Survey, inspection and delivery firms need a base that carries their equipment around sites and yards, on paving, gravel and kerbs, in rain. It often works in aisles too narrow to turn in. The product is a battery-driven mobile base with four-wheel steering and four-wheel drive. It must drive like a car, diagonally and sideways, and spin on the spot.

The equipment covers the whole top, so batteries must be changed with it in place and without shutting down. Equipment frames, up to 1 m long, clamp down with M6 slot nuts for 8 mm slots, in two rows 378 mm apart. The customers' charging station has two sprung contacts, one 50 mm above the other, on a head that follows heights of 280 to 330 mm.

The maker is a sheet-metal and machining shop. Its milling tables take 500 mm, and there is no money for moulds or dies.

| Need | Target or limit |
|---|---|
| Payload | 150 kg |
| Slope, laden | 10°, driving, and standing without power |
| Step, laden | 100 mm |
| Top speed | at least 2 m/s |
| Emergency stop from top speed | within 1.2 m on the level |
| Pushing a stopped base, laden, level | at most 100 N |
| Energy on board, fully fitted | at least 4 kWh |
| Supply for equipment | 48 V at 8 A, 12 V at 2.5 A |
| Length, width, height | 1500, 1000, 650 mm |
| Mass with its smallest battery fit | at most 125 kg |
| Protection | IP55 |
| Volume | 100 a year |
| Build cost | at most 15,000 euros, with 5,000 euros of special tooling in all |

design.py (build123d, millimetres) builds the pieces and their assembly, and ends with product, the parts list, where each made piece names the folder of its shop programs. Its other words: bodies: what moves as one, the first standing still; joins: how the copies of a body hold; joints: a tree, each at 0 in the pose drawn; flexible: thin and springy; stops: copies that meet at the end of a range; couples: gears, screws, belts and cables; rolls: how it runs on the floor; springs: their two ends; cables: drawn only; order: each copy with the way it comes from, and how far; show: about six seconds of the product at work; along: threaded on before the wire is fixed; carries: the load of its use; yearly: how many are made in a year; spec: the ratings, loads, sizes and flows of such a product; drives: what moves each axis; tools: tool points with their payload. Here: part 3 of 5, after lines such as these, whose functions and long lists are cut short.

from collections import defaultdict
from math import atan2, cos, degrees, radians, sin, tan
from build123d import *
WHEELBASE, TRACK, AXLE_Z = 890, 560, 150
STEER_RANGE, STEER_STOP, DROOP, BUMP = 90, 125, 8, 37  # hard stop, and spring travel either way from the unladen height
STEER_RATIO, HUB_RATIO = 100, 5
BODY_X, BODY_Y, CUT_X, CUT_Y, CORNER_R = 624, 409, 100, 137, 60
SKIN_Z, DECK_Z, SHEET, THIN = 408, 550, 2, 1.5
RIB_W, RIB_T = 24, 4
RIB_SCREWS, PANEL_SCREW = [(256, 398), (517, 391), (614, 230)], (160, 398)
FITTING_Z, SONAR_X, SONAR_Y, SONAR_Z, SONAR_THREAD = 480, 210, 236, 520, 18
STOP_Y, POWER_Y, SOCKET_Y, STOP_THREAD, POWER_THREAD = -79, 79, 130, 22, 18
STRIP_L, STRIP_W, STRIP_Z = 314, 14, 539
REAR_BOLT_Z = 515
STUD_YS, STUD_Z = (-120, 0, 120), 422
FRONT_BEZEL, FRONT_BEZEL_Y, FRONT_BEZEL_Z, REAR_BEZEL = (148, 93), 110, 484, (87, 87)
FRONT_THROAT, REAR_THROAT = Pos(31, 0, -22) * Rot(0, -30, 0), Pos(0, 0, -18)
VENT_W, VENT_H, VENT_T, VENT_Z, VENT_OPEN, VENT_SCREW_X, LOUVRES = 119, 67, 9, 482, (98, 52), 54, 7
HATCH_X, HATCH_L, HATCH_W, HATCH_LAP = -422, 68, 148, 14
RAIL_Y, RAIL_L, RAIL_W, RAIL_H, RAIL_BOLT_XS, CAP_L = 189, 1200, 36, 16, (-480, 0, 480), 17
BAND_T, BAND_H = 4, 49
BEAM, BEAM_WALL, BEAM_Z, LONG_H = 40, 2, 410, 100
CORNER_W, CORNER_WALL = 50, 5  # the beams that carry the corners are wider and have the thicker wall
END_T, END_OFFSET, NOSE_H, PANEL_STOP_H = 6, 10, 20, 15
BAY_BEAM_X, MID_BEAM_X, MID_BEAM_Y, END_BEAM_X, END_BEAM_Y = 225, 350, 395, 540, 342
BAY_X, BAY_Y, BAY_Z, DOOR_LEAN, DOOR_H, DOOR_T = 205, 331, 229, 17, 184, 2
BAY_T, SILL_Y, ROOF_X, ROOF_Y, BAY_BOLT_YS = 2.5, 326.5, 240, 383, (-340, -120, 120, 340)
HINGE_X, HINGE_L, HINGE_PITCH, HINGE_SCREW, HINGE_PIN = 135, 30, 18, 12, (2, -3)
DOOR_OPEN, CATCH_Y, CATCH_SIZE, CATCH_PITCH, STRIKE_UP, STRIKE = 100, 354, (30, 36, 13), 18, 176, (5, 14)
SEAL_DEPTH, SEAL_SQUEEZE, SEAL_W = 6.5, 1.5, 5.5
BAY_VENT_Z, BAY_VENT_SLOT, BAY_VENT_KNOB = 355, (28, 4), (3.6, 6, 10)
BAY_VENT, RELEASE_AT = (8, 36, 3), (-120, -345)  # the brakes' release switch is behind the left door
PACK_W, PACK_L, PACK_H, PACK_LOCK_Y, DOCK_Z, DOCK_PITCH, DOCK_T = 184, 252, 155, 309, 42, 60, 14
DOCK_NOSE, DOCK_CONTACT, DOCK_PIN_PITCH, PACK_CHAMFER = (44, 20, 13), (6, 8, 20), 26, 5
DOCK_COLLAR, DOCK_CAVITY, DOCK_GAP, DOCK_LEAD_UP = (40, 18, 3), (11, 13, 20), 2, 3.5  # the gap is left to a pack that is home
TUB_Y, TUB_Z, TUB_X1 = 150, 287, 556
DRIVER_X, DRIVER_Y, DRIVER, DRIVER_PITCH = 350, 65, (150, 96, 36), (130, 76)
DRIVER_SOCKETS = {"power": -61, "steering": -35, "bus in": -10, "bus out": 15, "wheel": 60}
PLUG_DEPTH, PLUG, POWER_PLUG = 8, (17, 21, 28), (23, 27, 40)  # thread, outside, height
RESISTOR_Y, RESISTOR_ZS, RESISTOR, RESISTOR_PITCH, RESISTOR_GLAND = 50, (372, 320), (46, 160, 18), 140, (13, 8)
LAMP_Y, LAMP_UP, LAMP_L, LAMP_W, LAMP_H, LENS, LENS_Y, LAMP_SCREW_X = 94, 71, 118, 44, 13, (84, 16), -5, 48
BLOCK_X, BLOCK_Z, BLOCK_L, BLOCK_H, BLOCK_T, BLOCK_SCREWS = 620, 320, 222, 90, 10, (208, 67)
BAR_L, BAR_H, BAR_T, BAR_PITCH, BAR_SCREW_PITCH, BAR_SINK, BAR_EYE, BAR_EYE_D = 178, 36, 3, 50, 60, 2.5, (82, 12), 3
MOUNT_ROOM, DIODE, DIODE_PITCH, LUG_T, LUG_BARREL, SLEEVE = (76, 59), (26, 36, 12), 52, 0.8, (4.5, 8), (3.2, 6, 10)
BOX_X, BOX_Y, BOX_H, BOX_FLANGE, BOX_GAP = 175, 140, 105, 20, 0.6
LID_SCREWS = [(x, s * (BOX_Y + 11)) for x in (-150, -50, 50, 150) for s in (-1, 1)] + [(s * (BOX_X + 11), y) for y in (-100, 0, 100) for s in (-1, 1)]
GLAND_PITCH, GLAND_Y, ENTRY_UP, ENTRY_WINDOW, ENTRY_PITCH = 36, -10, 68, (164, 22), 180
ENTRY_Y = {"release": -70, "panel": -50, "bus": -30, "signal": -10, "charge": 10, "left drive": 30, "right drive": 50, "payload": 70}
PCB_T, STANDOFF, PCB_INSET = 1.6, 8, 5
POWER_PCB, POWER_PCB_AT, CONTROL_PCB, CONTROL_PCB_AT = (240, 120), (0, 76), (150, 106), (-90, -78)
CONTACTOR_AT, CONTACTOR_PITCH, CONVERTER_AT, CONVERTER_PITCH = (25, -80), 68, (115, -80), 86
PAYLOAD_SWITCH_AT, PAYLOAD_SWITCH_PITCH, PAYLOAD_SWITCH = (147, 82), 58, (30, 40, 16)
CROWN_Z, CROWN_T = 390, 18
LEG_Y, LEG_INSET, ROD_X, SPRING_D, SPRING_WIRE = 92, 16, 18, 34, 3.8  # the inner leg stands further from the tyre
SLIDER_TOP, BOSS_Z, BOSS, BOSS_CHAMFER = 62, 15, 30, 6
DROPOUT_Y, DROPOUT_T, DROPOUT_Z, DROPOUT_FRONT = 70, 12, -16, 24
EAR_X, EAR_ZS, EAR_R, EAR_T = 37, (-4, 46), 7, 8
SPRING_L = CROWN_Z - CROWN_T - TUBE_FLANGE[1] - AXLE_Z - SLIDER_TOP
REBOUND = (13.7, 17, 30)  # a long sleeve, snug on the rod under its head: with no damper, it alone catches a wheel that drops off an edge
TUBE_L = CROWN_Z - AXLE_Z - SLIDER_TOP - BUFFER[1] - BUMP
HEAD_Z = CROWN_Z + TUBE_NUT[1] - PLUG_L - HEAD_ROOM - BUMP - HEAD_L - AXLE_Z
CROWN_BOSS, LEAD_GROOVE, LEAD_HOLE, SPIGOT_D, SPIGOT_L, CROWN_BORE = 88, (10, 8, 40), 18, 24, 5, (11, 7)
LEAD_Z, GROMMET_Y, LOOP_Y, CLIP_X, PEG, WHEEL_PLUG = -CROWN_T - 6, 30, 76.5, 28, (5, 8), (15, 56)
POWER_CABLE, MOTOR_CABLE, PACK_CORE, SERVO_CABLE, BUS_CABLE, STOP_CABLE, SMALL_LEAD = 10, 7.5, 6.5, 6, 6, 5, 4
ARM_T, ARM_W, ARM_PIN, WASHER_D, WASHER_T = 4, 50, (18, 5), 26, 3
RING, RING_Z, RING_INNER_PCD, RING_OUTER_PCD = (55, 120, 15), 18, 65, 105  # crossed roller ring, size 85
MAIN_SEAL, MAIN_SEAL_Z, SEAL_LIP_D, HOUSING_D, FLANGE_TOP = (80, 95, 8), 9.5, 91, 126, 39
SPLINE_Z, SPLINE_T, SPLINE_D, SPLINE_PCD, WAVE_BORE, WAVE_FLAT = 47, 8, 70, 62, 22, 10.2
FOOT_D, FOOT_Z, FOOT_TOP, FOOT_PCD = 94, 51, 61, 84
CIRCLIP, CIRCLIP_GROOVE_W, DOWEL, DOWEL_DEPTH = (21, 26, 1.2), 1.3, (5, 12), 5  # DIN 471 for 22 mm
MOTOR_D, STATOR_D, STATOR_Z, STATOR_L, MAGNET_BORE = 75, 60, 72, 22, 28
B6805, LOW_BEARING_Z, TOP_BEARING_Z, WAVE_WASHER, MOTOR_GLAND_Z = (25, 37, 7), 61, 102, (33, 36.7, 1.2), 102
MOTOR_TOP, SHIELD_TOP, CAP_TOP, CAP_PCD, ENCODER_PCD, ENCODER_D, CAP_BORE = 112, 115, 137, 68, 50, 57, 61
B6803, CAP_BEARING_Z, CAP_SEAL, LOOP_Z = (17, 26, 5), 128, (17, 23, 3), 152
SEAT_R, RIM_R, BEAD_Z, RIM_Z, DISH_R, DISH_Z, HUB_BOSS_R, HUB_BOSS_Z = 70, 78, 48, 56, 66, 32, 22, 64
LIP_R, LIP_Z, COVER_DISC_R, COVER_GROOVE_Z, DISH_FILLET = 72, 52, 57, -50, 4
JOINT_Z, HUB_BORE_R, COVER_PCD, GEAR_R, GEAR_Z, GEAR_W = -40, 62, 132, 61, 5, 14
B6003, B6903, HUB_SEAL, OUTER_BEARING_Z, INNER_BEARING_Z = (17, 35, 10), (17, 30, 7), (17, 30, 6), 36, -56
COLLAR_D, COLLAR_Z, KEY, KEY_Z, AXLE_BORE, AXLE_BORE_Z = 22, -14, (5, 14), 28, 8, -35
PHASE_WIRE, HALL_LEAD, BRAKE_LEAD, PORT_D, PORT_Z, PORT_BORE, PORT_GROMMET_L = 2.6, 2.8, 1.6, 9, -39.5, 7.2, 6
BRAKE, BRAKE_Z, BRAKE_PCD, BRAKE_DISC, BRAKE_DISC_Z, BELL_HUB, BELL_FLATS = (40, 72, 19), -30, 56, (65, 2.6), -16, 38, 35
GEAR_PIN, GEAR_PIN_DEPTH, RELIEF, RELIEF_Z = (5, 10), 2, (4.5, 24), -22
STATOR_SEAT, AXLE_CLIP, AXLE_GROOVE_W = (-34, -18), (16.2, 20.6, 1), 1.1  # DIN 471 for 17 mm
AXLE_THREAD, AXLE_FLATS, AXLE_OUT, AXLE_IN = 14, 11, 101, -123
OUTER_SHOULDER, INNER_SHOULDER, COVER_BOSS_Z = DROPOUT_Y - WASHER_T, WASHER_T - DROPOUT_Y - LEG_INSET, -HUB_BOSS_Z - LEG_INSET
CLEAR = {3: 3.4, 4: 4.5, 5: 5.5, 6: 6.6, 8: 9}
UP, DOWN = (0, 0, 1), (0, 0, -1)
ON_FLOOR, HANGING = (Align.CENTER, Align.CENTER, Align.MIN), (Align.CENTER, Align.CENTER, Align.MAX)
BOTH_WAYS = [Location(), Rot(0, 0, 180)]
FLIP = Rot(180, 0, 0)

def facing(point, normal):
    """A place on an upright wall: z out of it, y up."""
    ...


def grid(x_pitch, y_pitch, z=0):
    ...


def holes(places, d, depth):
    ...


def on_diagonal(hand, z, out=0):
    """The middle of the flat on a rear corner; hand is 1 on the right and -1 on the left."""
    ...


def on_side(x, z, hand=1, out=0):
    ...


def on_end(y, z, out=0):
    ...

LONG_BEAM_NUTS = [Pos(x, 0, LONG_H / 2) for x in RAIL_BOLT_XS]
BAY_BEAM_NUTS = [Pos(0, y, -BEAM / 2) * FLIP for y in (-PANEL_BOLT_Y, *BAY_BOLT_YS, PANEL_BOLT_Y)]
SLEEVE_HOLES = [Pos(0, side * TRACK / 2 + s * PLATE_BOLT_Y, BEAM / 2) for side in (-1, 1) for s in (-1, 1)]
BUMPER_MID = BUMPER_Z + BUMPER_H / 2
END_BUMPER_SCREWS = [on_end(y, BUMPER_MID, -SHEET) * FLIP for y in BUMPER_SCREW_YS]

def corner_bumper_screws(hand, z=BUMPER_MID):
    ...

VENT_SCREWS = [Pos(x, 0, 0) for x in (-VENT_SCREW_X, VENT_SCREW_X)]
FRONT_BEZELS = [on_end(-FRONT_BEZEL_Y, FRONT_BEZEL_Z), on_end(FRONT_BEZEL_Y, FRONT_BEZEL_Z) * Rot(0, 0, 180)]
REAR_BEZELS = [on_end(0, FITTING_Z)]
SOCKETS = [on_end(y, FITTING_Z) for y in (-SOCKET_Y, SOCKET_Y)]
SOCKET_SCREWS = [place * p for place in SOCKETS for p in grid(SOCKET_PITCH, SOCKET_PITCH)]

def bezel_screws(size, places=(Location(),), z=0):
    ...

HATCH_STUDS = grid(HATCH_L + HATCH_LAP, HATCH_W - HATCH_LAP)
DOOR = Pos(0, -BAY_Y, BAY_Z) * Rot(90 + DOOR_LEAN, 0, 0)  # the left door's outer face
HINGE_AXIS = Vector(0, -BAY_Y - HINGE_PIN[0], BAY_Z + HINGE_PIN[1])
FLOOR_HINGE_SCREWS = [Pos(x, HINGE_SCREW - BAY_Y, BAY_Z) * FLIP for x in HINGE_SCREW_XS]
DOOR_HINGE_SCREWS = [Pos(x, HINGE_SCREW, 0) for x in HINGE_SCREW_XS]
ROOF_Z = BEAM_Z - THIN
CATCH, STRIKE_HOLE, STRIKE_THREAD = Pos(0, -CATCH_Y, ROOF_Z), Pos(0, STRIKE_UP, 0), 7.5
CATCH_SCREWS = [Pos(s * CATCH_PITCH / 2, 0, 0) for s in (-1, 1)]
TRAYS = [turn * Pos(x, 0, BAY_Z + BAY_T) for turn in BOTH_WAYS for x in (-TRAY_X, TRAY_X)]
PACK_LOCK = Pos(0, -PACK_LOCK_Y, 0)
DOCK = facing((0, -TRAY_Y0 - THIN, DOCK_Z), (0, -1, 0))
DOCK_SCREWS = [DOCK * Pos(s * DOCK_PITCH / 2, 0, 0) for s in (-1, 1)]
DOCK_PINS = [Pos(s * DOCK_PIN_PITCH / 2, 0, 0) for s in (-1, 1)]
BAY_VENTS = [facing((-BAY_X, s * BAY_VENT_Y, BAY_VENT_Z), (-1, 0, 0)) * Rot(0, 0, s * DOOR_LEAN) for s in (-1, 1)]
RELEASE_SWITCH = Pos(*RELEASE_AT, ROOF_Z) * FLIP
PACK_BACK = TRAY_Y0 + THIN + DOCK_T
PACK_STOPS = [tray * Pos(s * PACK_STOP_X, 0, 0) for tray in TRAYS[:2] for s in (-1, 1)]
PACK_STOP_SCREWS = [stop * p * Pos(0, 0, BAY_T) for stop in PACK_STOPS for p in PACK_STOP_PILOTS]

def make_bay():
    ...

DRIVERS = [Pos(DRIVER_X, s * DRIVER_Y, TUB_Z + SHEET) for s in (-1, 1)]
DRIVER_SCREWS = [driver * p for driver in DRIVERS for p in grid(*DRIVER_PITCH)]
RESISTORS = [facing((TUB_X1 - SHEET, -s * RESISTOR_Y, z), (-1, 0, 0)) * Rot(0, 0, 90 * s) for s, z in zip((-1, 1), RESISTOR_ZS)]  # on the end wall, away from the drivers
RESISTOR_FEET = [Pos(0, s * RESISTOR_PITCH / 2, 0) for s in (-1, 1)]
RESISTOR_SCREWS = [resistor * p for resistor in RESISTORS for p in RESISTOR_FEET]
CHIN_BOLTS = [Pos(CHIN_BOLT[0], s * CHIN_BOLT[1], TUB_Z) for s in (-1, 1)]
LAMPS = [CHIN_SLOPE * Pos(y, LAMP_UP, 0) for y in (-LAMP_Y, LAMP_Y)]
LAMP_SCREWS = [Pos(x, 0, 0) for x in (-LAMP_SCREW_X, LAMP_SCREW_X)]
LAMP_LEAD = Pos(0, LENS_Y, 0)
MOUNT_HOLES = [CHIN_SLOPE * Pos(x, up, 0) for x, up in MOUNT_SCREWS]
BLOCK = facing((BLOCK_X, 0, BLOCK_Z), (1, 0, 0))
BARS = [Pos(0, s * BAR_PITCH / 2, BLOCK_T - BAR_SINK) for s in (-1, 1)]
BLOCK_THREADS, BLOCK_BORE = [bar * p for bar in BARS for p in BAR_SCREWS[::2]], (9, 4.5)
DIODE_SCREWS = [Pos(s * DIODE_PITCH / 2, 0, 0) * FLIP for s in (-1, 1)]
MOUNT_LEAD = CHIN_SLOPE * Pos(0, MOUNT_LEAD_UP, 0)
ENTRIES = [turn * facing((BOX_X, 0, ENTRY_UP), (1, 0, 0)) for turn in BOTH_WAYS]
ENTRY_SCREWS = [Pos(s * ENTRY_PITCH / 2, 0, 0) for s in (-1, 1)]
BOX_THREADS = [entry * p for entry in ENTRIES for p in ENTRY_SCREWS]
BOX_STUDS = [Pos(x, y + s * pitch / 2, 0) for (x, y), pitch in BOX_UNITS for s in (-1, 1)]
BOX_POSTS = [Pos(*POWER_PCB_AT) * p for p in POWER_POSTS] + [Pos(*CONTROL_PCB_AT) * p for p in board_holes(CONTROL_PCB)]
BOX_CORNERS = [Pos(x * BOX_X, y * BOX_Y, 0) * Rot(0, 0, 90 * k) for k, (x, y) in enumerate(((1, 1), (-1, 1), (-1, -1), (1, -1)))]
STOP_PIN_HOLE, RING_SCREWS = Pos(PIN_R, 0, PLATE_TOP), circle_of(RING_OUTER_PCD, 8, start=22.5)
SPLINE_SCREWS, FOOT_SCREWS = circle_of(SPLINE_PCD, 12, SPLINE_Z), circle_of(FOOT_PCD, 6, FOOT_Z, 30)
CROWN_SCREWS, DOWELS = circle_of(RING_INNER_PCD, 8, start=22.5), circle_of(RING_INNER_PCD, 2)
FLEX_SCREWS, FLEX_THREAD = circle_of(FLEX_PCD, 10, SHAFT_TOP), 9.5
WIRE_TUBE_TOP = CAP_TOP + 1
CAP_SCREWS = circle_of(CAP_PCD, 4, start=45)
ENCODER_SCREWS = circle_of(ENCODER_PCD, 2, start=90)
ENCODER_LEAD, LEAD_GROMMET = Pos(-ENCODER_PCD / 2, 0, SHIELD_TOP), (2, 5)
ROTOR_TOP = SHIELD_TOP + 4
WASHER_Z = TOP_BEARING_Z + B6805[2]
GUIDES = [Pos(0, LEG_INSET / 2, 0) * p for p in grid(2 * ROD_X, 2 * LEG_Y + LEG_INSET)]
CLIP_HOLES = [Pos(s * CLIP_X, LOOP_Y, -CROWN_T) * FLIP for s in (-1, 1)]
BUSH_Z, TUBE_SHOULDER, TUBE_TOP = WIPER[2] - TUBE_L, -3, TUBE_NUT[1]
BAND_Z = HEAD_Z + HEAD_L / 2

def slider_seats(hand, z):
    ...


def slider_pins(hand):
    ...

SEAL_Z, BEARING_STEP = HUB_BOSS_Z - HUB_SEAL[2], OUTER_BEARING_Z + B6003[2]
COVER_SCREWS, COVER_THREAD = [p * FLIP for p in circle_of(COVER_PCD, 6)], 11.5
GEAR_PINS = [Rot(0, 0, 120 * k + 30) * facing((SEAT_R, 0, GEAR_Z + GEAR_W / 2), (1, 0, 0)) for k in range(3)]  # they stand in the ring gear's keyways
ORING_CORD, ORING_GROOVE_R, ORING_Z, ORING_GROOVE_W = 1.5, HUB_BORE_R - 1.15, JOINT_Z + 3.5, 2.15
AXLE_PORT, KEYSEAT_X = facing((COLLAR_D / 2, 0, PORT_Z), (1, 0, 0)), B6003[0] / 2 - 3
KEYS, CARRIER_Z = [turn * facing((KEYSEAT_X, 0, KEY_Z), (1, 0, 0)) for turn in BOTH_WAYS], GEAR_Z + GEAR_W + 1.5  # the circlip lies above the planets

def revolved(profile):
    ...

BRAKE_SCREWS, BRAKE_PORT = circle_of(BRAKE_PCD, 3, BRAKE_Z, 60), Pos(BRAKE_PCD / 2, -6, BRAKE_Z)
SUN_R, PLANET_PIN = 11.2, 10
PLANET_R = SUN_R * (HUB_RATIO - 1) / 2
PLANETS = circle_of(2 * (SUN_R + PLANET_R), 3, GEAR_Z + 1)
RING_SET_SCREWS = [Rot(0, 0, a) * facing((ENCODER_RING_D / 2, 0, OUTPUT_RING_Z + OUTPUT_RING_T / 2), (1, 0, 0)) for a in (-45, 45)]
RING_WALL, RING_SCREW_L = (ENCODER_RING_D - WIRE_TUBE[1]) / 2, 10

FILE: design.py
def make_door_strike():
    """It screws onto a flush stud, so that the door's face stays plain."""
    r, length = STRIKE[0] / 2, STRIKE[1]
    return revolved([(1.5, 0), (r, 0), (r, length - 5), (r - 1, length - 5), (r - 1, length - 3), (r, length - 3), (r, length, 1), (0, length),
                     (0, STRIKE_THREAD), (1.5, STRIKE_THREAD)])


def make_door_seal():
    """A frame of hollow sponge profile on the edges of the bay's mouth; at the sill it lies under the trays' floor."""
    face = lambda depth, z: (-BAY_Y + (DOOR_T + depth) / cos(radians(DOOR_LEAN)) - (z - BAY_Z) * tan(radians(DOOR_LEAN)), z)
    sill, knee = BAY_Z + BAY_T + THIN - 0.2, ROOF_Z - 2.5
    with BuildPart() as seal:
        with BuildSketch(Plane.YZ):
            Polygon(face(-SEAL_SQUEEZE, BAY_Z), face(SEAL_DEPTH, BAY_Z), face(SEAL_DEPTH, ROOF_Z), (-ROOF_Y, ROOF_Z), face(-SEAL_SQUEEZE, knee), align=None)
        extrude(amount=BAY_X, both=True)
        with Locations((0, -BAY_Y, sill)):
            Box(2 * (BAY_X - SEAL_W), BAY_Y, ROOF_Z - SEAL_W - sill, align=ON_FLOOR, mode=Mode.SUBTRACT)
        add(make_bay(), mode=Mode.SUBTRACT)
    return seal.part


def make_bay_vent():
    """It lies on the inside of the wall, and its shutter's knob stands out through the slot."""
    with BuildPart() as vent:
        with BuildSketch(Plane.XY.offset(-BAY_T)):
            RectangleRounded(*BAY_VENT[:2], 2)
        extrude(amount=-BAY_VENT[2])
        with BuildSketch(Plane.XY.offset(-BAY_T)):
            with Locations((0, (BAY_VENT_SLOT[0] - BAY_VENT_KNOB[1]) / 2 - 1)):
                RectangleRounded(*BAY_VENT_KNOB[:2], 1.5)
        extrude(amount=BAY_T + BAY_VENT_KNOB[2])
    return vent.part


DOCK_TIP, CONTACT_Z = DOCK_T + DOCK_NOSE[2], 3


def make_pack_dock():
    """The live side is female: its contacts lie 4 mm down in the nose, beside four ways for the pack's CAN and interlock.
    All leads enter from behind, through a collar that lines the tray's window."""
    with BuildPart() as dock:
        Box(DOCK_PITCH + 12, 24, 4, align=ON_FLOOR)
        Box(DOCK_PITCH - 12, 24, DOCK_T - DOCK_GAP, align=ON_FLOOR)
        Box(*DOCK_NOSE[:2], DOCK_TIP, align=ON_FLOOR)
        chamfer(dock.faces().sort_by(Axis.Z)[-1].edges(), 2)
        holes([Pos(s * DOCK_PITCH / 2, 0, 4) for s in (-1, 1)], CLEAR[3], 4)
        with BuildSketch():
            RectangleRounded(*DOCK_COLLAR[:2], 2)
        extrude(amount=-DOCK_COLLAR[2])
        with BuildSketch(Plane.XY.offset(-DOCK_COLLAR[2])):
            RectangleRounded(*DOCK_CAVITY[:2], 2)
        extrude(amount=DOCK_CAVITY[2], mode=Mode.SUBTRACT)
        holes([p * FLIP for p in raised(DOCK_PINS, -DOCK_COLLAR[2])], DOCK_CONTACT[1], DOCK_COLLAR[2] + CONTACT_Z + DOCK_CONTACT[2])
        holes([p * FLIP for p in DOCK_PINS], DOCK_CONTACT[0] + 0.4, DOCK_TIP)
        holes(grid(5, 6, DOCK_TIP), 2, 10)
    return dock.part


def make_pack():
    """Its pins lie in a recess, and are dead until the interlock closes."""
    back, mouth, recess = -PACK_BACK, Pos(0, 0, -THIN) * DOCK * Pos(0, 0, DOCK_T), DOCK_NOSE[2] + DOCK_GAP
    with BuildPart() as pack:
        with BuildSketch(Plane.XZ.offset(-back)):
            RectangleRounded(PACK_W, PACK_H, 6, align=(Align.CENTER, Align.MIN))
        extrude(amount=PACK_L)
        chamfer(pack.faces().sort_by(Axis.Y)[-1].edges(), PACK_CHAMFER)
        with Locations((0, back - PACK_L, 0)):
            Box(40, 25, 3, align=(Align.CENTER, Align.MAX, Align.MIN))
        with BuildSketch(Plane.XY.offset(PACK_H - 45)):
            with Locations((0, back - PACK_L)):
                RectangleRounded(120, 70, 12)
                RectangleRounded(100, 50, 6, mode=Mode.SUBTRACT)
        extrude(amount=12)
        holes([Pos(0, 0, 3) * PACK_LOCK], CLEAR[6], 3)
        with Locations(mouth):
            Box(DOCK_NOSE[0] + 1, DOCK_NOSE[1] + 1, recess, align=ON_FLOOR, mode=Mode.SUBTRACT)
        with Locations(*[mouth * p * Pos(0, 0, 1) for p in DOCK_PINS]):
            Cylinder(DOCK_CONTACT[0] / 2, recess - 1, align=ON_FLOOR)
    return pack.part


RESISTOR_PORT = facing((DRIVER[0] / 2, 0, DRIVER[2] / 2), (1, 0, 0))  # two power pins, and two for the thermal switch
DRIVER_PORTS = [Pos(DRIVER_SOCKETS[name], 0, DRIVER[2]) for name in ("steering", "bus in", "bus out")] + [RESISTOR_PORT]
POWER_PORTS = [Pos(DRIVER_SOCKETS[name], 0, DRIVER[2]) for name in ("power", "wheel")]


def round_plug(thread, outside, top):
    r = outside / 2
    return revolved([(thread / 2, 0), (r, 0), (r, 13, 1), (r - 2.5, 13), (r - 2.5, top, 2), (0, top), (0, PLUG_DEPTH + 1), (thread / 2, PLUG_DEPTH + 1)])


def make_driver():
    with BuildPart() as driver:
        Box(*DRIVER, align=ON_FLOOR)
        with Locations((0, -31, DRIVER[2]), (0, 31, DRIVER[2])), GridLocations(1, 8, 1, 4):
            Box(DRIVER[0] - 20, 4, 6, align=HANGING, mode=Mode.SUBTRACT)
        with Locations(*DRIVER_PORTS):
            Cylinder(PLUG[0] / 2, PLUG_DEPTH, align=ON_FLOOR)
        with Locations(*POWER_PORTS):
            Cylinder(POWER_PLUG[0] / 2, PLUG_DEPTH, align=ON_FLOOR)
        holes([p * FLIP for p in grid(*DRIVER_PITCH)], 4, 9)
    return driver.part


CONTACTOR_H, CONVERTER_H, JUNCTION, RECEIVER = 50, 30, (36, 140, 26), (26, 46, 15)
RESISTOR_OUTLET = facing((0, RESISTOR[1] / 2, RESISTOR[2] / 2), (0, 1, 0))


def make_brake_resistor():
    with BuildPart() as resistor:
        Box(*RESISTOR, align=ON_FLOOR)
        with Locations(RESISTOR_OUTLET):
            Cylinder(RESISTOR_GLAND[0] / 2, RESISTOR_GLAND[1], align=ON_FLOOR)
        holes([p * FLIP for p in RESISTOR_FEET], 4, 9)
    return resistor.part


def footed_unit(pitch, width, length, height, radius):
    """A case with a foot that two studs hold."""
    with BuildPart() as unit:
        with BuildSketch():
            SlotOverall(pitch + 14, 18, rotation=90)
        extrude(amount=3)
        with BuildSketch():
            RectangleRounded(width, length, radius)
        extrude(amount=height)
        holes([Pos(0, s * pitch / 2, 3) for s in (-1, 1)], CLEAR[4], 3)
    return unit.part


def case(size):
    with BuildPart() as part:
        with BuildSketch():
            RectangleRounded(*size[:2], 4)
        extrude(amount=size[2])
    return part.part


BOTH_ENTRIES = {"panel": SERVO_CABLE, "bus": BUS_CABLE, "left drive": POWER_CABLE, "right drive": POWER_CABLE}
REAR_ENTRY = {**BOTH_ENTRIES, "signal": STOP_CABLE, "charge": POWER_CABLE, "payload": MOTOR_CABLE}
FRONT_ENTRY = {**BOTH_ENTRIES, "signal": SMALL_LEAD, "release": SMALL_LEAD}


def cable_entry(cables, end):
    """A membrane plate, pierced where a cable passes."""
    with BuildPart() as entry:
        with BuildSketch():
            RectangleRounded(ENTRY_PITCH + 12, ENTRY_WINDOW[1] + 12, 6)
        extrude(amount=5)
        for way, d in cables.items():
            holes([Pos(end * ENTRY_Y[way], 0, 5)], d, 5)
        holes([Pos(0, 0, 5) * p for p in ENTRY_SCREWS], CLEAR[3], 5)
    return entry.part


# ---- Where each copy lies, what holds it, and the order in which it goes in

PLACES, BODIES, JOINS = defaultdict(list), defaultdict(list, frame=[]), []
JOINTS, DRIVES, COUPLES, STOPS, SPRINGS, CABLES, WHEELS = [], [], [], [], [], [], []
HERE, AXLE_WAY = [Location()], (0, -1, 0)


def spot(place, point=(0, 0, 0)):
    return [round(v, 3) for v in (place * Pos(point)).position]


def heading(place, way):
    return [round(v, 4) + 0 for v in (place * Pos(way)).position - place.position]


def raised(places, z):
    return [p * Pos(0, 0, z) for p in places]


def both_ends(places):
    return [turn * p for turn in BOTH_WAYS for p in places]


class Unit:
    """A sub-assembly. A copy comes from "way", given in its own coordinates; "on" names what it is joined to."""

    def __init__(self, name, at=Location(), body="frame"):
        self.name, self.at, self.body, self.steps = name, at, body, []

    def lay(self, piece, place, body=None):
        PLACES[piece].append(self.at * place)
        BODIES[body or self.body].append(f"{piece}-{len(PLACES[piece])}")
        return f"{piece}-{len(PLACES[piece])}"

    def step(self, names, way, travel):
        self.steps.append({"put": names, "from": list(way), "travel": travel} if self.steps else {"put": names})

    def fit(self, piece, places=HERE, way=UP, travel=60, body=None, on=None, how="press"):
        names, by_way = [self.lay(piece, p, body) for p in places], defaultdict(list)
        for name, place in zip(names, places):
            by_way[tuple(heading(self.at * place, way))].append(name)
        for direction, together in by_way.items():
            self.step(together, direction, travel)
        if on:
            JOINS.extend([name, on[k * len(on) // len(names)], how] for k, name in enumerate(names))
        return names

    def fit_unit(self, parts, place=Location(), way=UP, travel=60):
        """The parts of one bought unit, as (piece, body, the copy it is pressed on or None)."""
        names = [self.lay(piece, place, body) for piece, body, _ in parts]
        JOINS.extend([name, on[0], "press"] for name, (_, _, on) in zip(names, parts) if on)
        self.step(names, heading(self.at * place, way), travel)
        return names

    def take(self, other, way=UP, travel=200):
        first = not any("put" in s for s in self.steps)
        self.steps.append({"group": other.name, "steps": other.steps})
        self.steps.append({"put": ["@" + other.name]} if first else {"put": ["@" + other.name], "from": heading(other.at, way), "travel": travel})


def run(body, corners, d, at=Location()):
    """The points of a cable of diameter d that is laid through corners, with bends of a little over three diameters."""
    corners = [Vector(spot(at, tuple(c))) for c in corners]
    ways = [(b - a).normalized() for a, b in zip(corners, corners[1:])]
    points = [(corners[0], ways[0])]
    for corner, before, after in zip(corners[1:], ways, ways[1:]):
        reach = 3.15 * d * tan(radians(before.get_angle(after)) / 2)
        points += [(corner - before * reach, before), (corner + after * reach, after)]
    points.append((corners[-1], ways[-1]))
    return [[body, [round(v, 2) for v in p], [round(v, 4) for v in way]] for p, way in points]


def cable(d, *runs, finish="black rubber"):
    CABLES.append({"d": d, "finish": finish, "through": [point for r in runs for point in r]})


def lead(d, corners, at=Location(), body="frame", finish="black rubber"):
    cable(d, run(body, corners, d, at), finish=finish)


def build_steering(tag, at, turn, fork):
    """The steering actuator of one corner, and the copies that the joints name. Both splines go in first, and the wave generator last."""
    rotor = f"steering rotor {tag}"
    motor = Unit(f"steering motor {tag}", at)
    housing = motor.fit("Motor housing")
    shaft = Unit(f"rotor {tag}", at, rotor)
    spindle = shaft.fit("Rotor shaft")
    magnets = shaft.fit("Steering rotor", on=spindle, how="glue")
    shaft.fit_unit([("Rotor bearing inner", rotor, spindle), ("Rotor bearing outer", "frame", housing)], Pos(0, 0, LOW_BEARING_Z), DOWN)
    motor.take(shaft, travel=100)
    wave = motor.fit("Wave generator", way=DOWN, body=rotor)
    motor.fit("Rotor circlip", way=DOWN, body=rotor, on=spindle, how="snap")
    stator = motor.fit("Steering stator", on=housing, how="glue")
    motor.fit_unit([("Rotor bearing inner", rotor, spindle), ("Rotor bearing outer", "frame", None)], Pos(0, 0, TOP_BEARING_Z))
    motor.fit("Wave washer", [Pos(0, 0, WASHER_Z)])
    shield = motor.fit("End shield")
    motor.fit("Shield grommet", [ENCODER_LEAD * FLIP], DOWN, on=shield, how="glue")
    motor.fit("Motor encoder ring", body=rotor, on=spindle, how="glue")
    motor.fit("Encoder head")
    motor.fit("Cap screw M3x12", raised(ENCODER_SCREWS, ROTOR_TOP + 3))

    unit = Unit(f"steering unit {tag}", at)
    plate = unit.fit("Corner plate")
    unit.fit("Steering seal", [Pos(0, 0, MAIN_SEAL_Z)], on=plate)
    unit.fit("Stop pin", [STOP_PIN_HOLE * Pos(0, 0, -1) * FLIP], on=plate)
    unit.fit_unit([("Roller ring inner", fork, None), ("Roller ring outer", "frame", None)], Pos(0, 0, RING_Z))
    output = unit.fit("Steering shaft", way=DOWN, body=fork)
    tube = unit.fit("Wire tube", travel=140, body=fork, on=output)
    flex = unit.fit("Flexspline", travel=120, body=fork)
    unit.fit("Cap screw M4x12", raised(FLEX_SCREWS, 4), travel=120, body=fork)
    unit.fit("Bearing housing", travel=130)
    unit.fit("Cap screw M5x30", raised(RING_SCREWS, FLANGE_TOP), travel=130)
    unit.fit("Circular spline", travel=110)
    unit.fit("Cap screw M3x16", raised(SPLINE_SCREWS, SPLINE_T), travel=110)
    unit.take(motor, travel=110)
    unit.fit("Cap screw M4x20", raised(FOOT_SCREWS, FOOT_TOP - FOOT_Z), travel=110)
    unit.fit("Output encoder ring", body=fork)
    unit.fit("Set screw M2.5x10", raised(RING_SET_SCREWS, RING_SCREW_L - RING_WALL), travel=30, body=fork)
    lid = Unit(f"encoder cap {tag}", at)
    cap = lid.fit("Encoder cap")
    lid.fit_unit([("Tube bearing inner", fork, tube), ("Tube bearing outer", "frame", cap)], Pos(0, 0, CAP_BEARING_Z), DOWN)
    unit.take(lid, travel=60)
    unit.fit("Cap screw M3x30", raised(CAP_SCREWS, CAP_TOP))
    unit.fit("Cap seal", [Pos(0, 0, CAP_TOP - CAP_SEAL[2])], on=cap)
    unit.fit("Tube bush", [Pos(0, 0, WIRE_TUBE_TOP) * turn], body=fork, on=tube)
    unit.fit("Stop disc", way=DOWN, body=fork)
    lead(LEAD_GROMMET[0], [spot(ENCODER_LEAD), (-ENCODER_PCD / 2, 0, MOTOR_GLAND_Z), (-MOTOR_D / 2, 0, MOTOR_GLAND_Z)], at)
    return unit, stator[0], magnets[0], wave[0], flex[0]


def build_fork(tag, at, turn, fork, slider_body):
    """The crown is turned so that its long end points inward; the sliders' ears point to the rear."""
    unit, axle = Unit(f"fork {tag}", at * turn, fork), Pos(0, 0, AXLE_Z - CROWN_Z)
    at_axle = lambda z: [axle * p for p in raised(GUIDES, z)]
    crown = unit.fit("Crown")
    tubes = unit.fit("Guide tube", GUIDES, DOWN, on=crown)
    unit.fit("Tube nut", GUIDES)
    unit.fit("Dowel", raised(DOWELS, 0.6 - DOWEL_DEPTH), on=crown)
    unit.fit("Cable grommet", [Pos(0, GROMMET_Y, LEAD_Z)], DOWN, on=crown, how="glue")
    unit.fit("Loop clip", [CLIP_HOLES[heading(turn, (1, 0, 0))[0] < 0]], on=crown)
    unit.fit("Guide bush", raised(GUIDES, BUSH_Z), DOWN, on=tubes)
    unit.fit("Wiper", raised(GUIDES, -TUBE_L), DOWN, on=tubes)
    rods, rebounds = [], []
    for k, place in enumerate(at_axle(0), 1):
        piston = Unit(f"rod {k} {tag}", unit.at * place, slider_body)
        rods += piston.fit("Guide rod")
        piston.fit("Guide band", [Pos(0, 0, BAND_Z)], on=rods[-1:], how="snap")
        rebounds += piston.fit("Rebound ring", [Pos(0, 0, HEAD_Z - REBOUND[2])], DOWN, 170, on=rods[-1:])
        unit.take(piston, travel=230)
    buffers = unit.fit("Buffer", at_axle(SLIDER_TOP), DOWN, body=slider_body)
    springs = unit.fit("Fork spring", at_axle(SLIDER_TOP), DOWN, 200)
    for piece, hand in (("Left slider", -1), ("Right slider", 1)):
        inner = heading(turn, (0, hand, 0))[1] > 0
        place = axle * Pos(0, LEG_INSET * inner, 0) * turn
        leg = unit.fit(piece, [place], DOWN, body=slider_body)
        unit.fit("Countersunk screw M6x25", [place * p * FLIP for p in slider_seats(hand, BOSS_Z)], body=slider_body)
        unit.fit("Dowel", [place * p for p in raised(slider_pins(hand), ARM_T - 1 - DOWEL[1])], body=slider_body, on=leg)
        if inner:
            unit.fit("Wheel plug", [place * facing((EAR_X, hand * DROPOUT_Y, EAR_ZS[1]), (0, -hand, 0))], travel=20, body=slider_body, on=leg)
    unit.fit("Tube plug", raised(GUIDES, TUBE_TOP), on=tubes)
    for name, foot in zip(springs, at_axle(SLIDER_TOP)):
        SPRINGS.append({"copy": name, "from": [slider_body, spot(unit.at * foot)], "to": [fork, spot(unit.at * foot, (0, 0, SPRING_L))]})
    STOPS.append({"joint": f"suspension {tag}", "at": -DROOP, "between": [rebounds[0], tubes[0]]})
    STOPS.append({"joint": f"suspension {tag}", "at": BUMP, "between": [buffers[0], f"Wiper-{len(PLACES['Wiper']) - 3}"]})
    return unit


CABLE_END_Z = -52  # where the wheel cable's sheath ends in the axle

def build_wheel(tag, at, slider_body):
    wheel, rotor = f"wheel {tag}", f"hub rotor {tag}"
    bell = Unit(f"magnet bell {tag}", at, rotor)
    magnets = bell.fit("Hub rotor")
    unit = Unit(f"motor wheel {tag}", at, slider_body)
    axle = unit.fit("Axle")
    unit.fit("Port grommet", [AXLE_PORT * Pos(0, 0, -PORT_GROMMET_L - 0.7)], on=axle, how="glue")
    core = Unit(f"stator and brake {tag}", at, slider_body)
    stator = core.fit("Hub stator", on=axle)
    core.fit_unit([("Brake body", slider_body, None), ("Brake disc", rotor, None)])
    core.fit("Cap screw M3x10", [p * FLIP for p in raised(BRAKE_SCREWS, STATOR_SEAT[0] - BRAKE_Z)])
    unit.take(core, travel=160)
    for z in (COLLAR_Z, COLLAR_Z + B6903[2]):
        bell.fit_unit([("Bell bearing inner", slider_body, axle), ("Bell bearing outer", rotor, magnets)], Pos(0, 0, z))
    sun = bell.fit("Sun gear", on=magnets)
    unit.take(bell, travel=160)
    unit.fit("Axle circlip", travel=100, on=axle, how="snap")
    unit.fit("Key", KEYS)
    carrier = unit.lay("Planet carrier", Location())
    planets = [unit.lay("Planet gear", place, f"planet {k} {tag}") for k, place in enumerate(PLANETS, 1)]
    unit.step([carrier, *planets], heading(at, UP), 120)
    JOINS.append([carrier, axle[0], "press"])
    drum = Unit(f"drum {tag}", at, wheel)
    shell = drum.fit("Hub shell")
    drum.fit_unit([("Wheel bearing inner", slider_body, axle), ("Wheel bearing outer", wheel, shell)], Pos(0, 0, OUTER_BEARING_Z), DOWN, 110)
    drum.fit("Gear pin", raised(GEAR_PINS, GEAR_R - GEAR_PIN_DEPTH - SEAT_R), on=shell)
    gear = drum.fit("Ring gear", way=DOWN, travel=80, on=shell, how="glue")
    drum.fit("Hub seal", [Pos(0, 0, SEAL_Z)], on=shell)
    tyre = drum.fit("Tyre", way=DOWN, travel=130, on=shell)
    unit.take(drum, travel=170)
    lid = Unit(f"wheel cover {tag}", at, wheel)
    cover = lid.fit("Hub cover")
    lid.fit_unit([("Wheel bearing inner", slider_body, axle), ("Wheel bearing outer", wheel, cover)], Pos(0, 0, INNER_BEARING_Z))
    lid.fit("Hub seal", [Pos(0, 0, COVER_BOSS_Z)], DOWN, on=cover)
    lid.fit("Cover O-ring", [Pos(0, 0, ORING_Z)])
    unit.take(lid, DOWN, 110)
    unit.fit("Cover screw", [Pos(0, 0, COVER_GROOVE_Z) * p for p in COVER_SCREWS], body=wheel)
    unit.fit("Axle washer", [Pos(0, 0, OUTER_SHOULDER), Pos(0, 0, INNER_SHOULDER) * FLIP])
    for d, across, up in ((PHASE_WIRE, -1, -1), (PHASE_WIRE, 1, -1), (PHASE_WIRE, 1, 1), (HALL_LEAD, -1, 1)):
        x, y, z = -up * HALL_LEAD / 2, across * HALL_LEAD / 2, PORT_Z + up * HALL_LEAD / 2
        lead(d, [(x, y, CABLE_END_Z), (x, y, z), (38, y, z)], at, slider_body, "orange plastic")
    x, y, _ = BRAKE_PORT.position
    lead(BRAKE_LEAD, [(0, -HALL_LEAD, CABLE_END_Z), (0, -HALL_LEAD, PORT_Z), (15, -HALL_LEAD, PORT_Z), (x, y, PORT_Z), (x, y, BRAKE_Z)], at, slider_body)
    WHEELS.append([wheel, tyre[0]])
    for k, (planet, place) in enumerate(zip(planets, PLANETS), 1):
        name = f"planet {k} {tag}"
        JOINTS.append({"name": name, "type": "hinge", "on": slider_body, "moves": name, "at": spot(at * place), "axis": AXLE_WAY})
        COUPLES.append({"follows": name, "drive": wheel, "ratio": HUB_RATIO * SUN_R / PLANET_R, "between": [planet, gear[0]], "unit": True})
    COUPLES.append({"follows": rotor, "drive": f"planet 1 {tag}", "ratio": -PLANET_R / SUN_R, "between": [sun[0], planets[0]], "unit": True})
    return unit, axle, stator[0], magnets[0]


PLUG_TOP, POWER_PLUG_TOP = (TUB_Z + SHEET + DRIVER[2] + plug[2] for plug in (PLUG, POWER_PLUG))
UNDER_LONG = BEAM_Z + BEAM / 2
SOCKET_X = {name: DRIVER_X + x for name, x in DRIVER_SOCKETS.items()}


def build_corner(tag, end, side):
    """One corner module: end is 1 at the rear, side is 1 on the right."""
    x, y = end * WHEELBASE / 2, side * TRACK / 2
    fork, slider_body, top, axle = f"fork {tag}", f"slider {tag}", Pos(x, y, CROWN_Z), Pos(x, y, AXLE_Z)
    turn = BOTH_WAYS[side > 0]
    hub = axle * turn * Rot(90, 0, 0)
    upright, across = {"at": spot(top), "axis": UP}, {"at": spot(axle), "axis": AXLE_WAY}
    # Unladen, the springs hold the wheel DROOP short of its lower stop, so that it can follow a hollow
    JOINTS.extend([
        {"name": f"steering {tag}", "type": "hinge", "on": "frame", "moves": fork, **upright, "range": [-STEER_RANGE, STEER_RANGE]},
        {"name": f"suspension {tag}", "type": "slide", "on": fork, "moves": slider_body, "at": spot(axle), "axis": UP, "range": [-DROOP, BUMP]},
        {"name": f"wheel {tag}", "type": "hinge", "on": slider_body, "moves": f"wheel {tag}", **across},
        {"name": f"steering rotor {tag}", "type": "hinge", "on": "frame", "moves": f"steering rotor {tag}", **upright},
        {"name": f"hub rotor {tag}", "type": "hinge", "on": slider_body, "moves": f"hub rotor {tag}", **across}])

    module = Unit(f"corner {tag}")
    actuator = Rot(0, 0, 90 - 90 * end)
    steering, stator, rotor, wave, flex = build_steering(tag, top * actuator, actuator * turn, fork)
    module.take(steering)
    module.take(build_fork(tag, top, turn, fork, slider_body), DOWN, 60)
    module.fit("Crown screw", [top * Pos(0, 0, CROWN_BORE[1] - CROWN_T) * p * FLIP for p in CROWN_SCREWS], travel=80, body=fork)
    wheel, spindle, hub_stator, hub_rotor = build_wheel(tag, hub, slider_body)
    module.take(wheel, (0, -1, 0), 240)
    arms = [axle * turn * facing((0, s * (seat + DROPOUT_T), 0), (0, s, 0)) for s, seat in ((-1, DROPOUT_Y), (1, DROPOUT_Y + LEG_INSET))]
    module.fit("Torque arm", arms, body=slider_body)
    module.fit("Axle nut", raised(arms, ARM_T), body=slider_body)
    module.fit("Axle boot", [hub * Pos(0, 0, AXLE_IN)], DOWN, body=slider_body, on=spindle, how="glue")  # filled with sealant

    COUPLES.append({"follows": f"steering rotor {tag}", "drive": f"steering {tag}", "ratio": -STEER_RATIO, "between": [wave, flex], "unit": True})
    DRIVES.extend([
        {"joint": f"steering {tag}", "by": [stator, rotor], "rated": 30, "peak": 90, "speed": 180, "brake": False},
        {"joint": f"wheel {tag}", "by": [hub_stator, hub_rotor], "rated": 22, "peak": 66, "speed": 840, "brake": True}])

    # The wheel's cable: from its driver to a flat loop round the steering unit, which winds and unwinds as the wheel steers; down the wire tube;
    # in an S between tyre and springs, which takes the spring travel 25 mm clear of the spine; and through a plug on the slider into the axle
    d, level, under_crown, rear = MOTOR_CABLE, CROWN_Z + LOOP_Z, CROWN_Z + LEAD_Z, -side
    rise, plug = (end * SOCKET_X["wheel"], y - side * 60), (end * SOCKET_X["wheel"], side * DRIVER_Y)
    loop = [(x - end * 115, rise[1], level), (x - end * 115, y + side * 88, level), (x - end * 60, y + side * 88, level)]
    ear, socket, tail, outside = (rear * EAR_X, LOOP_Y), EAR_ZS[1] + WHEEL_PLUG[1] / 2, EAR_ZS[1] - WHEEL_PLUG[1] / 2, 25 - AXLE_IN
    cable(d, run("frame", [(*plug, POWER_PLUG_TOP), (*plug, UNDER_LONG), (*rise, UNDER_LONG), (*rise, level), *loop], d),
          run(fork, [(0, -32, level), (0, 1.5, level), (0, 1.5, under_crown), (0, LOOP_Y, under_crown), (-rear * 56, LOOP_Y, under_crown),
                     (-rear * 56, LOOP_Y, under_crown - 26)], d, Pos(x, y, 0) * turn),
          run(slider_body, [(*ear, socket + 3), (*ear, socket)], d, axle * turn))
    lead(d, [(*ear, tail), (*ear, -30), (ear[0], outside, -30), (0, outside, 0), (0, -CABLE_END_Z, 0)], axle * turn, slider_body)
    drop, height = end * SOCKET_X["steering"], CROWN_Z + MOTOR_GLAND_Z
    lead(SERVO_CABLE, [(x - end * 24, y, height), (drop, y, height), (drop, y, UNDER_LONG), (drop, plug[1], UNDER_LONG), (drop, plug[1], PLUG_TOP)])
    return module


def build_frame():
    unit = Unit("ladder")
    level, long_z = BEAM_Z + BEAM / 2, BEAM_Z + BEAM + LONG_H / 2
    long_at = [Pos(0, y, long_z) for y in (-RAIL_Y, RAIL_Y)]
    longs, nuts = unit.fit("Long beam", long_at), []
    nuts.append((longs, [at * p for at in long_at for p in LONG_BEAM_NUTS]))
    crosses = {}
    for piece, x in (("Bay beam", BAY_BEAM_X), ("Middle beam", MID_BEAM_X), ("End beam", END_BEAM_X)):
        crosses[piece] = unit.fit(piece, both_ends([Pos(x, 0, level)]), DOWN)
        JOINS.extend([cross, long, "weld"] for cross in crosses[piece] for long in longs)  # TIG fillets throughout
    nuts.append((crosses["Bay beam"], [at * p for at in both_ends([Pos(BAY_BEAM_X, 0, level)]) for p in BAY_BEAM_NUTS]))
    for piece, x in (("Middle beam", MID_BEAM_X), ("End beam", END_BEAM_X)):
        unit.fit("Beam sleeve", both_ends([Pos(x, 0, level) * p for p in raised(SLEEVE_HOLES, CORNER_WALL - BEAM)]), travel=150, on=crosses[piece], how="weld")
    unit.fit("Nose bar", both_ends([Pos(END_BEAM_X + BEAM / 2, y, BEAM_Z) for y in (-RAIL_Y, RAIL_Y)]), (1, 0, 0), on=crosses["End beam"], how="weld")
    unit.fit("Beam end", [on_end(s * RAIL_Y, REAR_BOLT_Z, -SHEET - END_T) * Rot(0, 0, -90 * s) for s in (-1, 1)], on=longs, how="weld")
    unit.fit("Panel stop", [Pos(SHEET - BODY_X, y, DECK_Z - PANEL_STOP_H) for y in (-RAIL_Y, RAIL_Y)], (-1, 0, 0), on=longs, how="weld")
    for beams, places in nuts:
        unit.fit("Rivet nut", places, on=beams, how="crimp")
    return unit, crosses


def behind_sheet(places, t=SHEET):
    return [p * FLIP for p in raised(places, -t)]


def build_bay():
    unit = Unit("bay")
    bay = unit.fit("Bay")
    for k, place in enumerate(TRAYS, 1):
        tray = Unit(f"tray {k}", place)
        sheet = tray.fit("Pack tray")
        tray.fit("Clinch nut M3", behind_sheet(DOCK_SCREWS, THIN), on=sheet)
        unit.take(tray, (0, -1, 0), 330)
        JOINS.append([sheet[0], bay[0], "weld"])  # spot welds
    unit.fit("Clinch nut M6", [tray * PACK_LOCK * Pos(0, 0, -BAY_T) * FLIP for tray in TRAYS], on=bay)
    unit.fit("Pack stop", PACK_STOPS)
    unit.fit("Tapping screw 4.8x19", PACK_STOP_SCREWS)
    unit.fit("Bay vent", BAY_VENTS, DOWN, 30, on=bay, how="glue")
    for k, place in enumerate(TRAYS, 1):
        dock = Unit(f"dock {k}", place * DOCK)
        socket = dock.fit("Pack dock")
        dock.fit("Dock contact", raised(DOCK_PINS, CONTACT_Z), DOWN, on=socket, how="crimp")  # they latch in the socket, and float there
        unit.take(dock, travel=60)
    unit.fit("Button screw M3x8", [tray * p for tray in TRAYS for p in raised(DOCK_SCREWS, 4)])
    return unit


def build_roof():
    unit = Unit("roof")
    unit.fit("Bay roof", [Pos(0, 0, BEAM_Z)])
    unit.fit("Door catch", both_ends([CATCH]), DOWN)
    unit.fit("Button screw M3x8", both_ends([CATCH * p for p in raised(CATCH_SCREWS, THIN)]))
    unit.fit("Release switch", [RELEASE_SWITCH])
    unit.fit("Panel nut M18", behind_sheet([RELEASE_SWITCH], THIN))
    return unit


def fit_door(unit, name, turn):
    unit.fit("Door seal", [turn], (0, -1, 0), on=["Bay-1"], how="glue")
    door = Unit(name, turn, name)
    sheet = door.fit("Bay door", [DOOR])
    door.fit("Clinch nut M3", [DOOR * p * FLIP for p in raised(DOOR_HINGE_SCREWS, -DOOR_T)], on=sheet)
    door.fit("Door stud", [DOOR * STRIKE_HOLE * FLIP], DOWN, on=sheet)
    door.fit("Door strike", behind_sheet([DOOR * STRIKE_HOLE], DOOR_T))
    leaves = [door.fit_unit([("Hinge fixed leaf", "frame", None), ("Hinge moving leaf", name, None)], Pos(x, 0, 0) * Pos(HINGE_AXIS), (0, -0.3, -1)) for x in (-HINGE_X, HINGE_X)]
    door.fit("Hinge screw", [DOOR * p for p in raised(DOOR_HINGE_SCREWS, 2)])
    unit.take(door, (0, -1, -0.3), 60)
    unit.fit("Sill screw", [turn * p for p in raised(FLOOR_HINGE_SCREWS, 2)])
    JOINTS.append({"name": name, "type": "hinge", "on": "frame", "moves": name, "at": spot(turn, tuple(HINGE_AXIS)), "axis": heading(turn, (1, 0, 0)),
                   "range": [0, DOOR_OPEN], "holds_by": leaves[0]})


def build_spine(name, turn):
    unit = Unit(name, turn)
    tub = unit.fit("Spine tub")
    unit.fit("Clinch nut M5", raised(CHIN_BOLTS, SHEET), on=tub)
    unit.fit("Motor driver", DRIVERS, travel=140)
    unit.fit("Brake resistor", RESISTORS)  # on heat-sink paste
    unit.fit("Button screw M4x8", behind_sheet(DRIVER_SCREWS + RESISTOR_SCREWS))
    for resistor, driver in zip(RESISTORS, DRIVERS):
        outlet = spot(resistor * RESISTOR_OUTLET, (0, 0, RESISTOR_GLAND[1]))
        plug, bend = (spot(driver * RESISTOR_PORT, (0, 0, PLUG[2] + out)) for out in (0, 25))
        lead(MOTOR_CABLE, [outlet, (outlet[0], plug[1], outlet[2]), bend, plug], turn)
    unit.fit("Power plug", [driver * p for driver in DRIVERS for p in POWER_PORTS])
    unit.fit("Driver plug", [driver * p for driver in DRIVERS for p in DRIVER_PORTS])  # the last one on the bus holds the terminator
    out, onward = (SOCKET_X["bus out"], -DRIVER_Y), (SOCKET_X["bus out"], DRIVER_Y)
    lead(BUS_CABLE, [(*out, PLUG_TOP), (*out, PLUG_TOP + 22), (*onward, PLUG_TOP + 22), (*onward, PLUG_TOP)], turn)
    return unit


def build_box():
    unit = Unit("electronics", Pos(0, 0, BEAM_Z))
    box = unit.fit("Electronics box")
    unit.fit("Clinch nut M4", [Pos(x, y, BOX_H - THIN) * FLIP for x, y in LID_SCREWS], on=box)
    unit.fit("Clinch nut M3", behind_sheet(BOX_THREADS, THIN), on=box)
    beads = [unit.lay("Corner seal", corner) for corner in BOX_CORNERS]
    unit.steps.append({"put": beads, "in_place": "poured"})
    JOINS.extend([bead, box[0], "glue"] for bead in beads)
    unit.fit("Standoff", BOX_POSTS, DOWN, on=box)
    unit.fit("Box stud", BOX_STUDS, DOWN, on=box)
    unit.fit("Power board", [Pos(*POWER_PCB_AT, STANDOFF)], travel=120)
    unit.fit("Controller board", [Pos(*CONTROL_PCB_AT, STANDOFF)], travel=120)
    unit.fit("Button screw M3x8", raised(BOX_POSTS, STANDOFF + PCB_T), travel=120)
    unit.fit("Contactor", [Pos(*CONTACTOR_AT, THIN)], travel=120)
    unit.fit("Converter", [Pos(*CONVERTER_AT, THIN)], travel=120)
    unit.fit("Payload switch", [Pos(*PAYLOAD_SWITCH_AT, THIN)], travel=120)
    unit.fit("Lock nut M4", raised(BOX_STUDS, THIN + 3), travel=120)
    unit.fit("Rear cable entry", ENTRIES[:1])
    unit.fit("Front cable entry", ENTRIES[1:])
    unit.fit("Button screw M3x10", raised(BOX_THREADS, 5))
    return unit


def fit_sonars(unit, places):
    unit.fit("Ultrasonic sensor", places)
    unit.fit("Panel nut M18", behind_sheet(places), travel=30)


def build_contacts(at):
    """The middle screw of each charging bar clamps a brass sleeve and a lug to it. The diode keeps the bars dead until a charger feeds them."""
    unit, proud = Unit("charging contacts", at), SLEEVE[2] - BLOCK_T + BAR_SINK
    unit.fit("Contact block")
    unit.fit("Contact bar", BARS)
    unit.fit("Countersunk screw M3x10", raised(BLOCK_THREADS, BAR_T))
    unit.fit("Countersunk screw M3x20", raised(BARS, BAR_T))
    terminals = [bar * FLIP for bar in BARS]
    unit.fit("Terminal sleeve", terminals)
    unit.fit("Cable lug", raised(terminals, SLEEVE[2]))
    unit.fit("Lock nut M3", raised(terminals, SLEEVE[2] + LUG_T))
    unit.fit("Charge diode", [FLIP * Rot(0, 0, 90)])
    unit.fit("Tapping screw 3.5x9.5", raised(DIODE_SCREWS, 3))
    bend, z = MOUNT_ROOM[0] / 2 - 5, -proud - LUG_BARREL[0] / 2
    for y, end in ((-BAR_PITCH / 2, -6), (BAR_PITCH / 2, 6)):
        lead(3, [(12, y, z), (bend, y, z), (bend, end, z), (DIODE[1] / 2, end, z)], at)
    return unit


def build_end(name, turn, front):
    """A bumper carrier with its bumpers, chin and end panel."""
    panel = Unit(f"{name} panel", turn)
    sheet = panel.fit("Front panel" if front else "Rear panel")
    panel.fit("Panel stud", [on_end(y, STUD_Z) * FLIP for y in STUD_YS], DOWN, on=sheet)
    size, places, throat = (FRONT_BEZEL, FRONT_BEZELS, FRONT_THROAT) if front else (REAR_BEZEL, REAR_BEZELS, REAR_THROAT)
    panel.fit("Clinch nut M3", behind_sheet(bezel_screws(size, places) + SOCKET_SCREWS * (not front)), on=sheet)
    bezels = panel.fit("Front bezel" if front else "Rear bezel", places)
    panel.fit("Button screw M3x6", bezel_screws(size, places, SHEET))
    panel.fit("Window", raised([p * throat for p in places], -SHEET), DOWN, 30, on=bezels, how="glue")
    panel.fit("Light strip", [on_end(0, STRIP_Z)], DOWN, on=sheet, how="glue")
    if front:
        fit_sonars(panel, [on_end(0, FITTING_Z)])
    else:
        panel.fit_unit([("Stop switch", None, None), ("Stop button", None, None)], on_end(STOP_Y, FITTING_Z))
        panel.fit("Panel nut M22", [on_end(STOP_Y, FITTING_Z, -SHEET) * FLIP])
        panel.fit("Power button", [on_end(POWER_Y, FITTING_Z)])
        panel.fit("Panel nut M18", [on_end(POWER_Y, FITTING_Z, -SHEET) * FLIP])
        panel.fit("Socket", SOCKETS)
        panel.fit("Socket screw", raised(SOCKET_SCREWS, 3))

    lower = Unit(f"{name} chin", turn)
    chin_plate = lower.fit("Front chin" if front else "Rear chin")
    if front:
        hoods = lower.fit("Lamp hood", LAMPS)
        lower.fit("Tapping screw 3.5x9.5", [lamp * p * Pos(0, 0, -SHEET) * FLIP for lamp in LAMPS for p in LAMP_SCREWS], travel=20)
        lower.fit("Lamp", raised([lamp * LAMP_LEAD for lamp in LAMPS], LAMP_H - 8), on=hoods, how="glue")
    else:
        lower.fit("Chin grommet", [MOUNT_LEAD], on=chin_plate, how="snap")
        lower.fit("Contact mount", way=(1, 0, 0))
        lower.fit("Tapping screw 3.5x9.5", behind_sheet(MOUNT_HOLES), travel=20)
        lower.take(build_contacts(turn * BLOCK), UP, 60)
        lower.fit("Tapping screw 4.2x16", [BLOCK * p for p in grid(*BLOCK_SCREWS, BLOCK_T - BLOCK_BORE[1])])

    unit = Unit(f"{name} bumper", turn)
    unit.fit("Bumper carrier")
    unit.fit("Corner bumper", [Pos(0, 0, BUMPER_MID), Pos(0, 0, BUMPER_MID) * FLIP], (1, 1, 0))
    unit.fit("Tapping screw 4.8x19", raised(corner_bumper_screws(1) + corner_bumper_screws(-1), BAND_T))
    unit.fit("End bumper", [Pos(BODY_X - SHEET, 0, BUMPER_MID)], (1, 0, 0))
    unit.take(lower, (0, 0, -1), 60)
    unit.fit("Tapping screw 4.8x19", raised(END_BUMPER_SCREWS, BAND_T + SHEET))
    unit.take(panel, (1, 0, 0), 80)
    unit.fit("Lock nut M4", [on_end(y, STUD_Z, -SHEET - BAND_T) * FLIP for y in STUD_YS])
    return unit


def build_skin(name, turn, hand):
    unit = Unit(name, turn)
    skin = unit.fit("Corner skin A" if hand > 0 else "Corner skin B")
    unit.fit("Corner rib", [Pos(0, 0, DECK_Z - RIB_T / 2) * Rot(90 - 90 * hand, 0, 0)], (0, 0, hand), on=skin, how="weld")  # TIG stitches
    vent = on_diagonal(hand, VENT_Z)
    unit.fit("Vent", [vent])
    unit.fit("Tapping screw 3.5x9.5", [vent * p * Pos(0, 0, -SHEET) * FLIP for p in VENT_SCREWS], travel=30)
    fit_sonars(unit, [on_end(hand * SONAR_Y, SONAR_Z)])
    return unit


def build_side(name, turn):
    unit = Unit(name, turn)
    panel = unit.fit("Side panel")
    unit.fit("Clinch nut M4", [Pos(s * PANEL_SCREW[0], PANEL_SCREW[1], DECK_Z - SHEET) * FLIP for s in (-1, 1)], travel=20, on=panel)
    fit_sonars(unit, [on_side(x, FITTING_Z) for x in (-SONAR_X, SONAR_X)])
    return unit

def build_deck():
    unit = Unit("deck", Pos(0, 0, DECK_Z))
    deck = unit.fit("Deck")
    studs = [Pos(HATCH_X, 0, THIN) * p * FLIP for p in HATCH_STUDS]
    unit.fit("Hatch stud", studs, DOWN, on=deck)
    hatch = unit.fit("Hatch", [Pos(HATCH_X, 0, 0)], DOWN)
    unit.fit("Lock nut M4", raised(studs, THIN + SHEET))
    unit.fit("Radio receiver", [Pos(HATCH_X, 0, -SHEET) * FLIP], on=hatch, how="glue")  # the hatch is its window in the metal body
    return unit
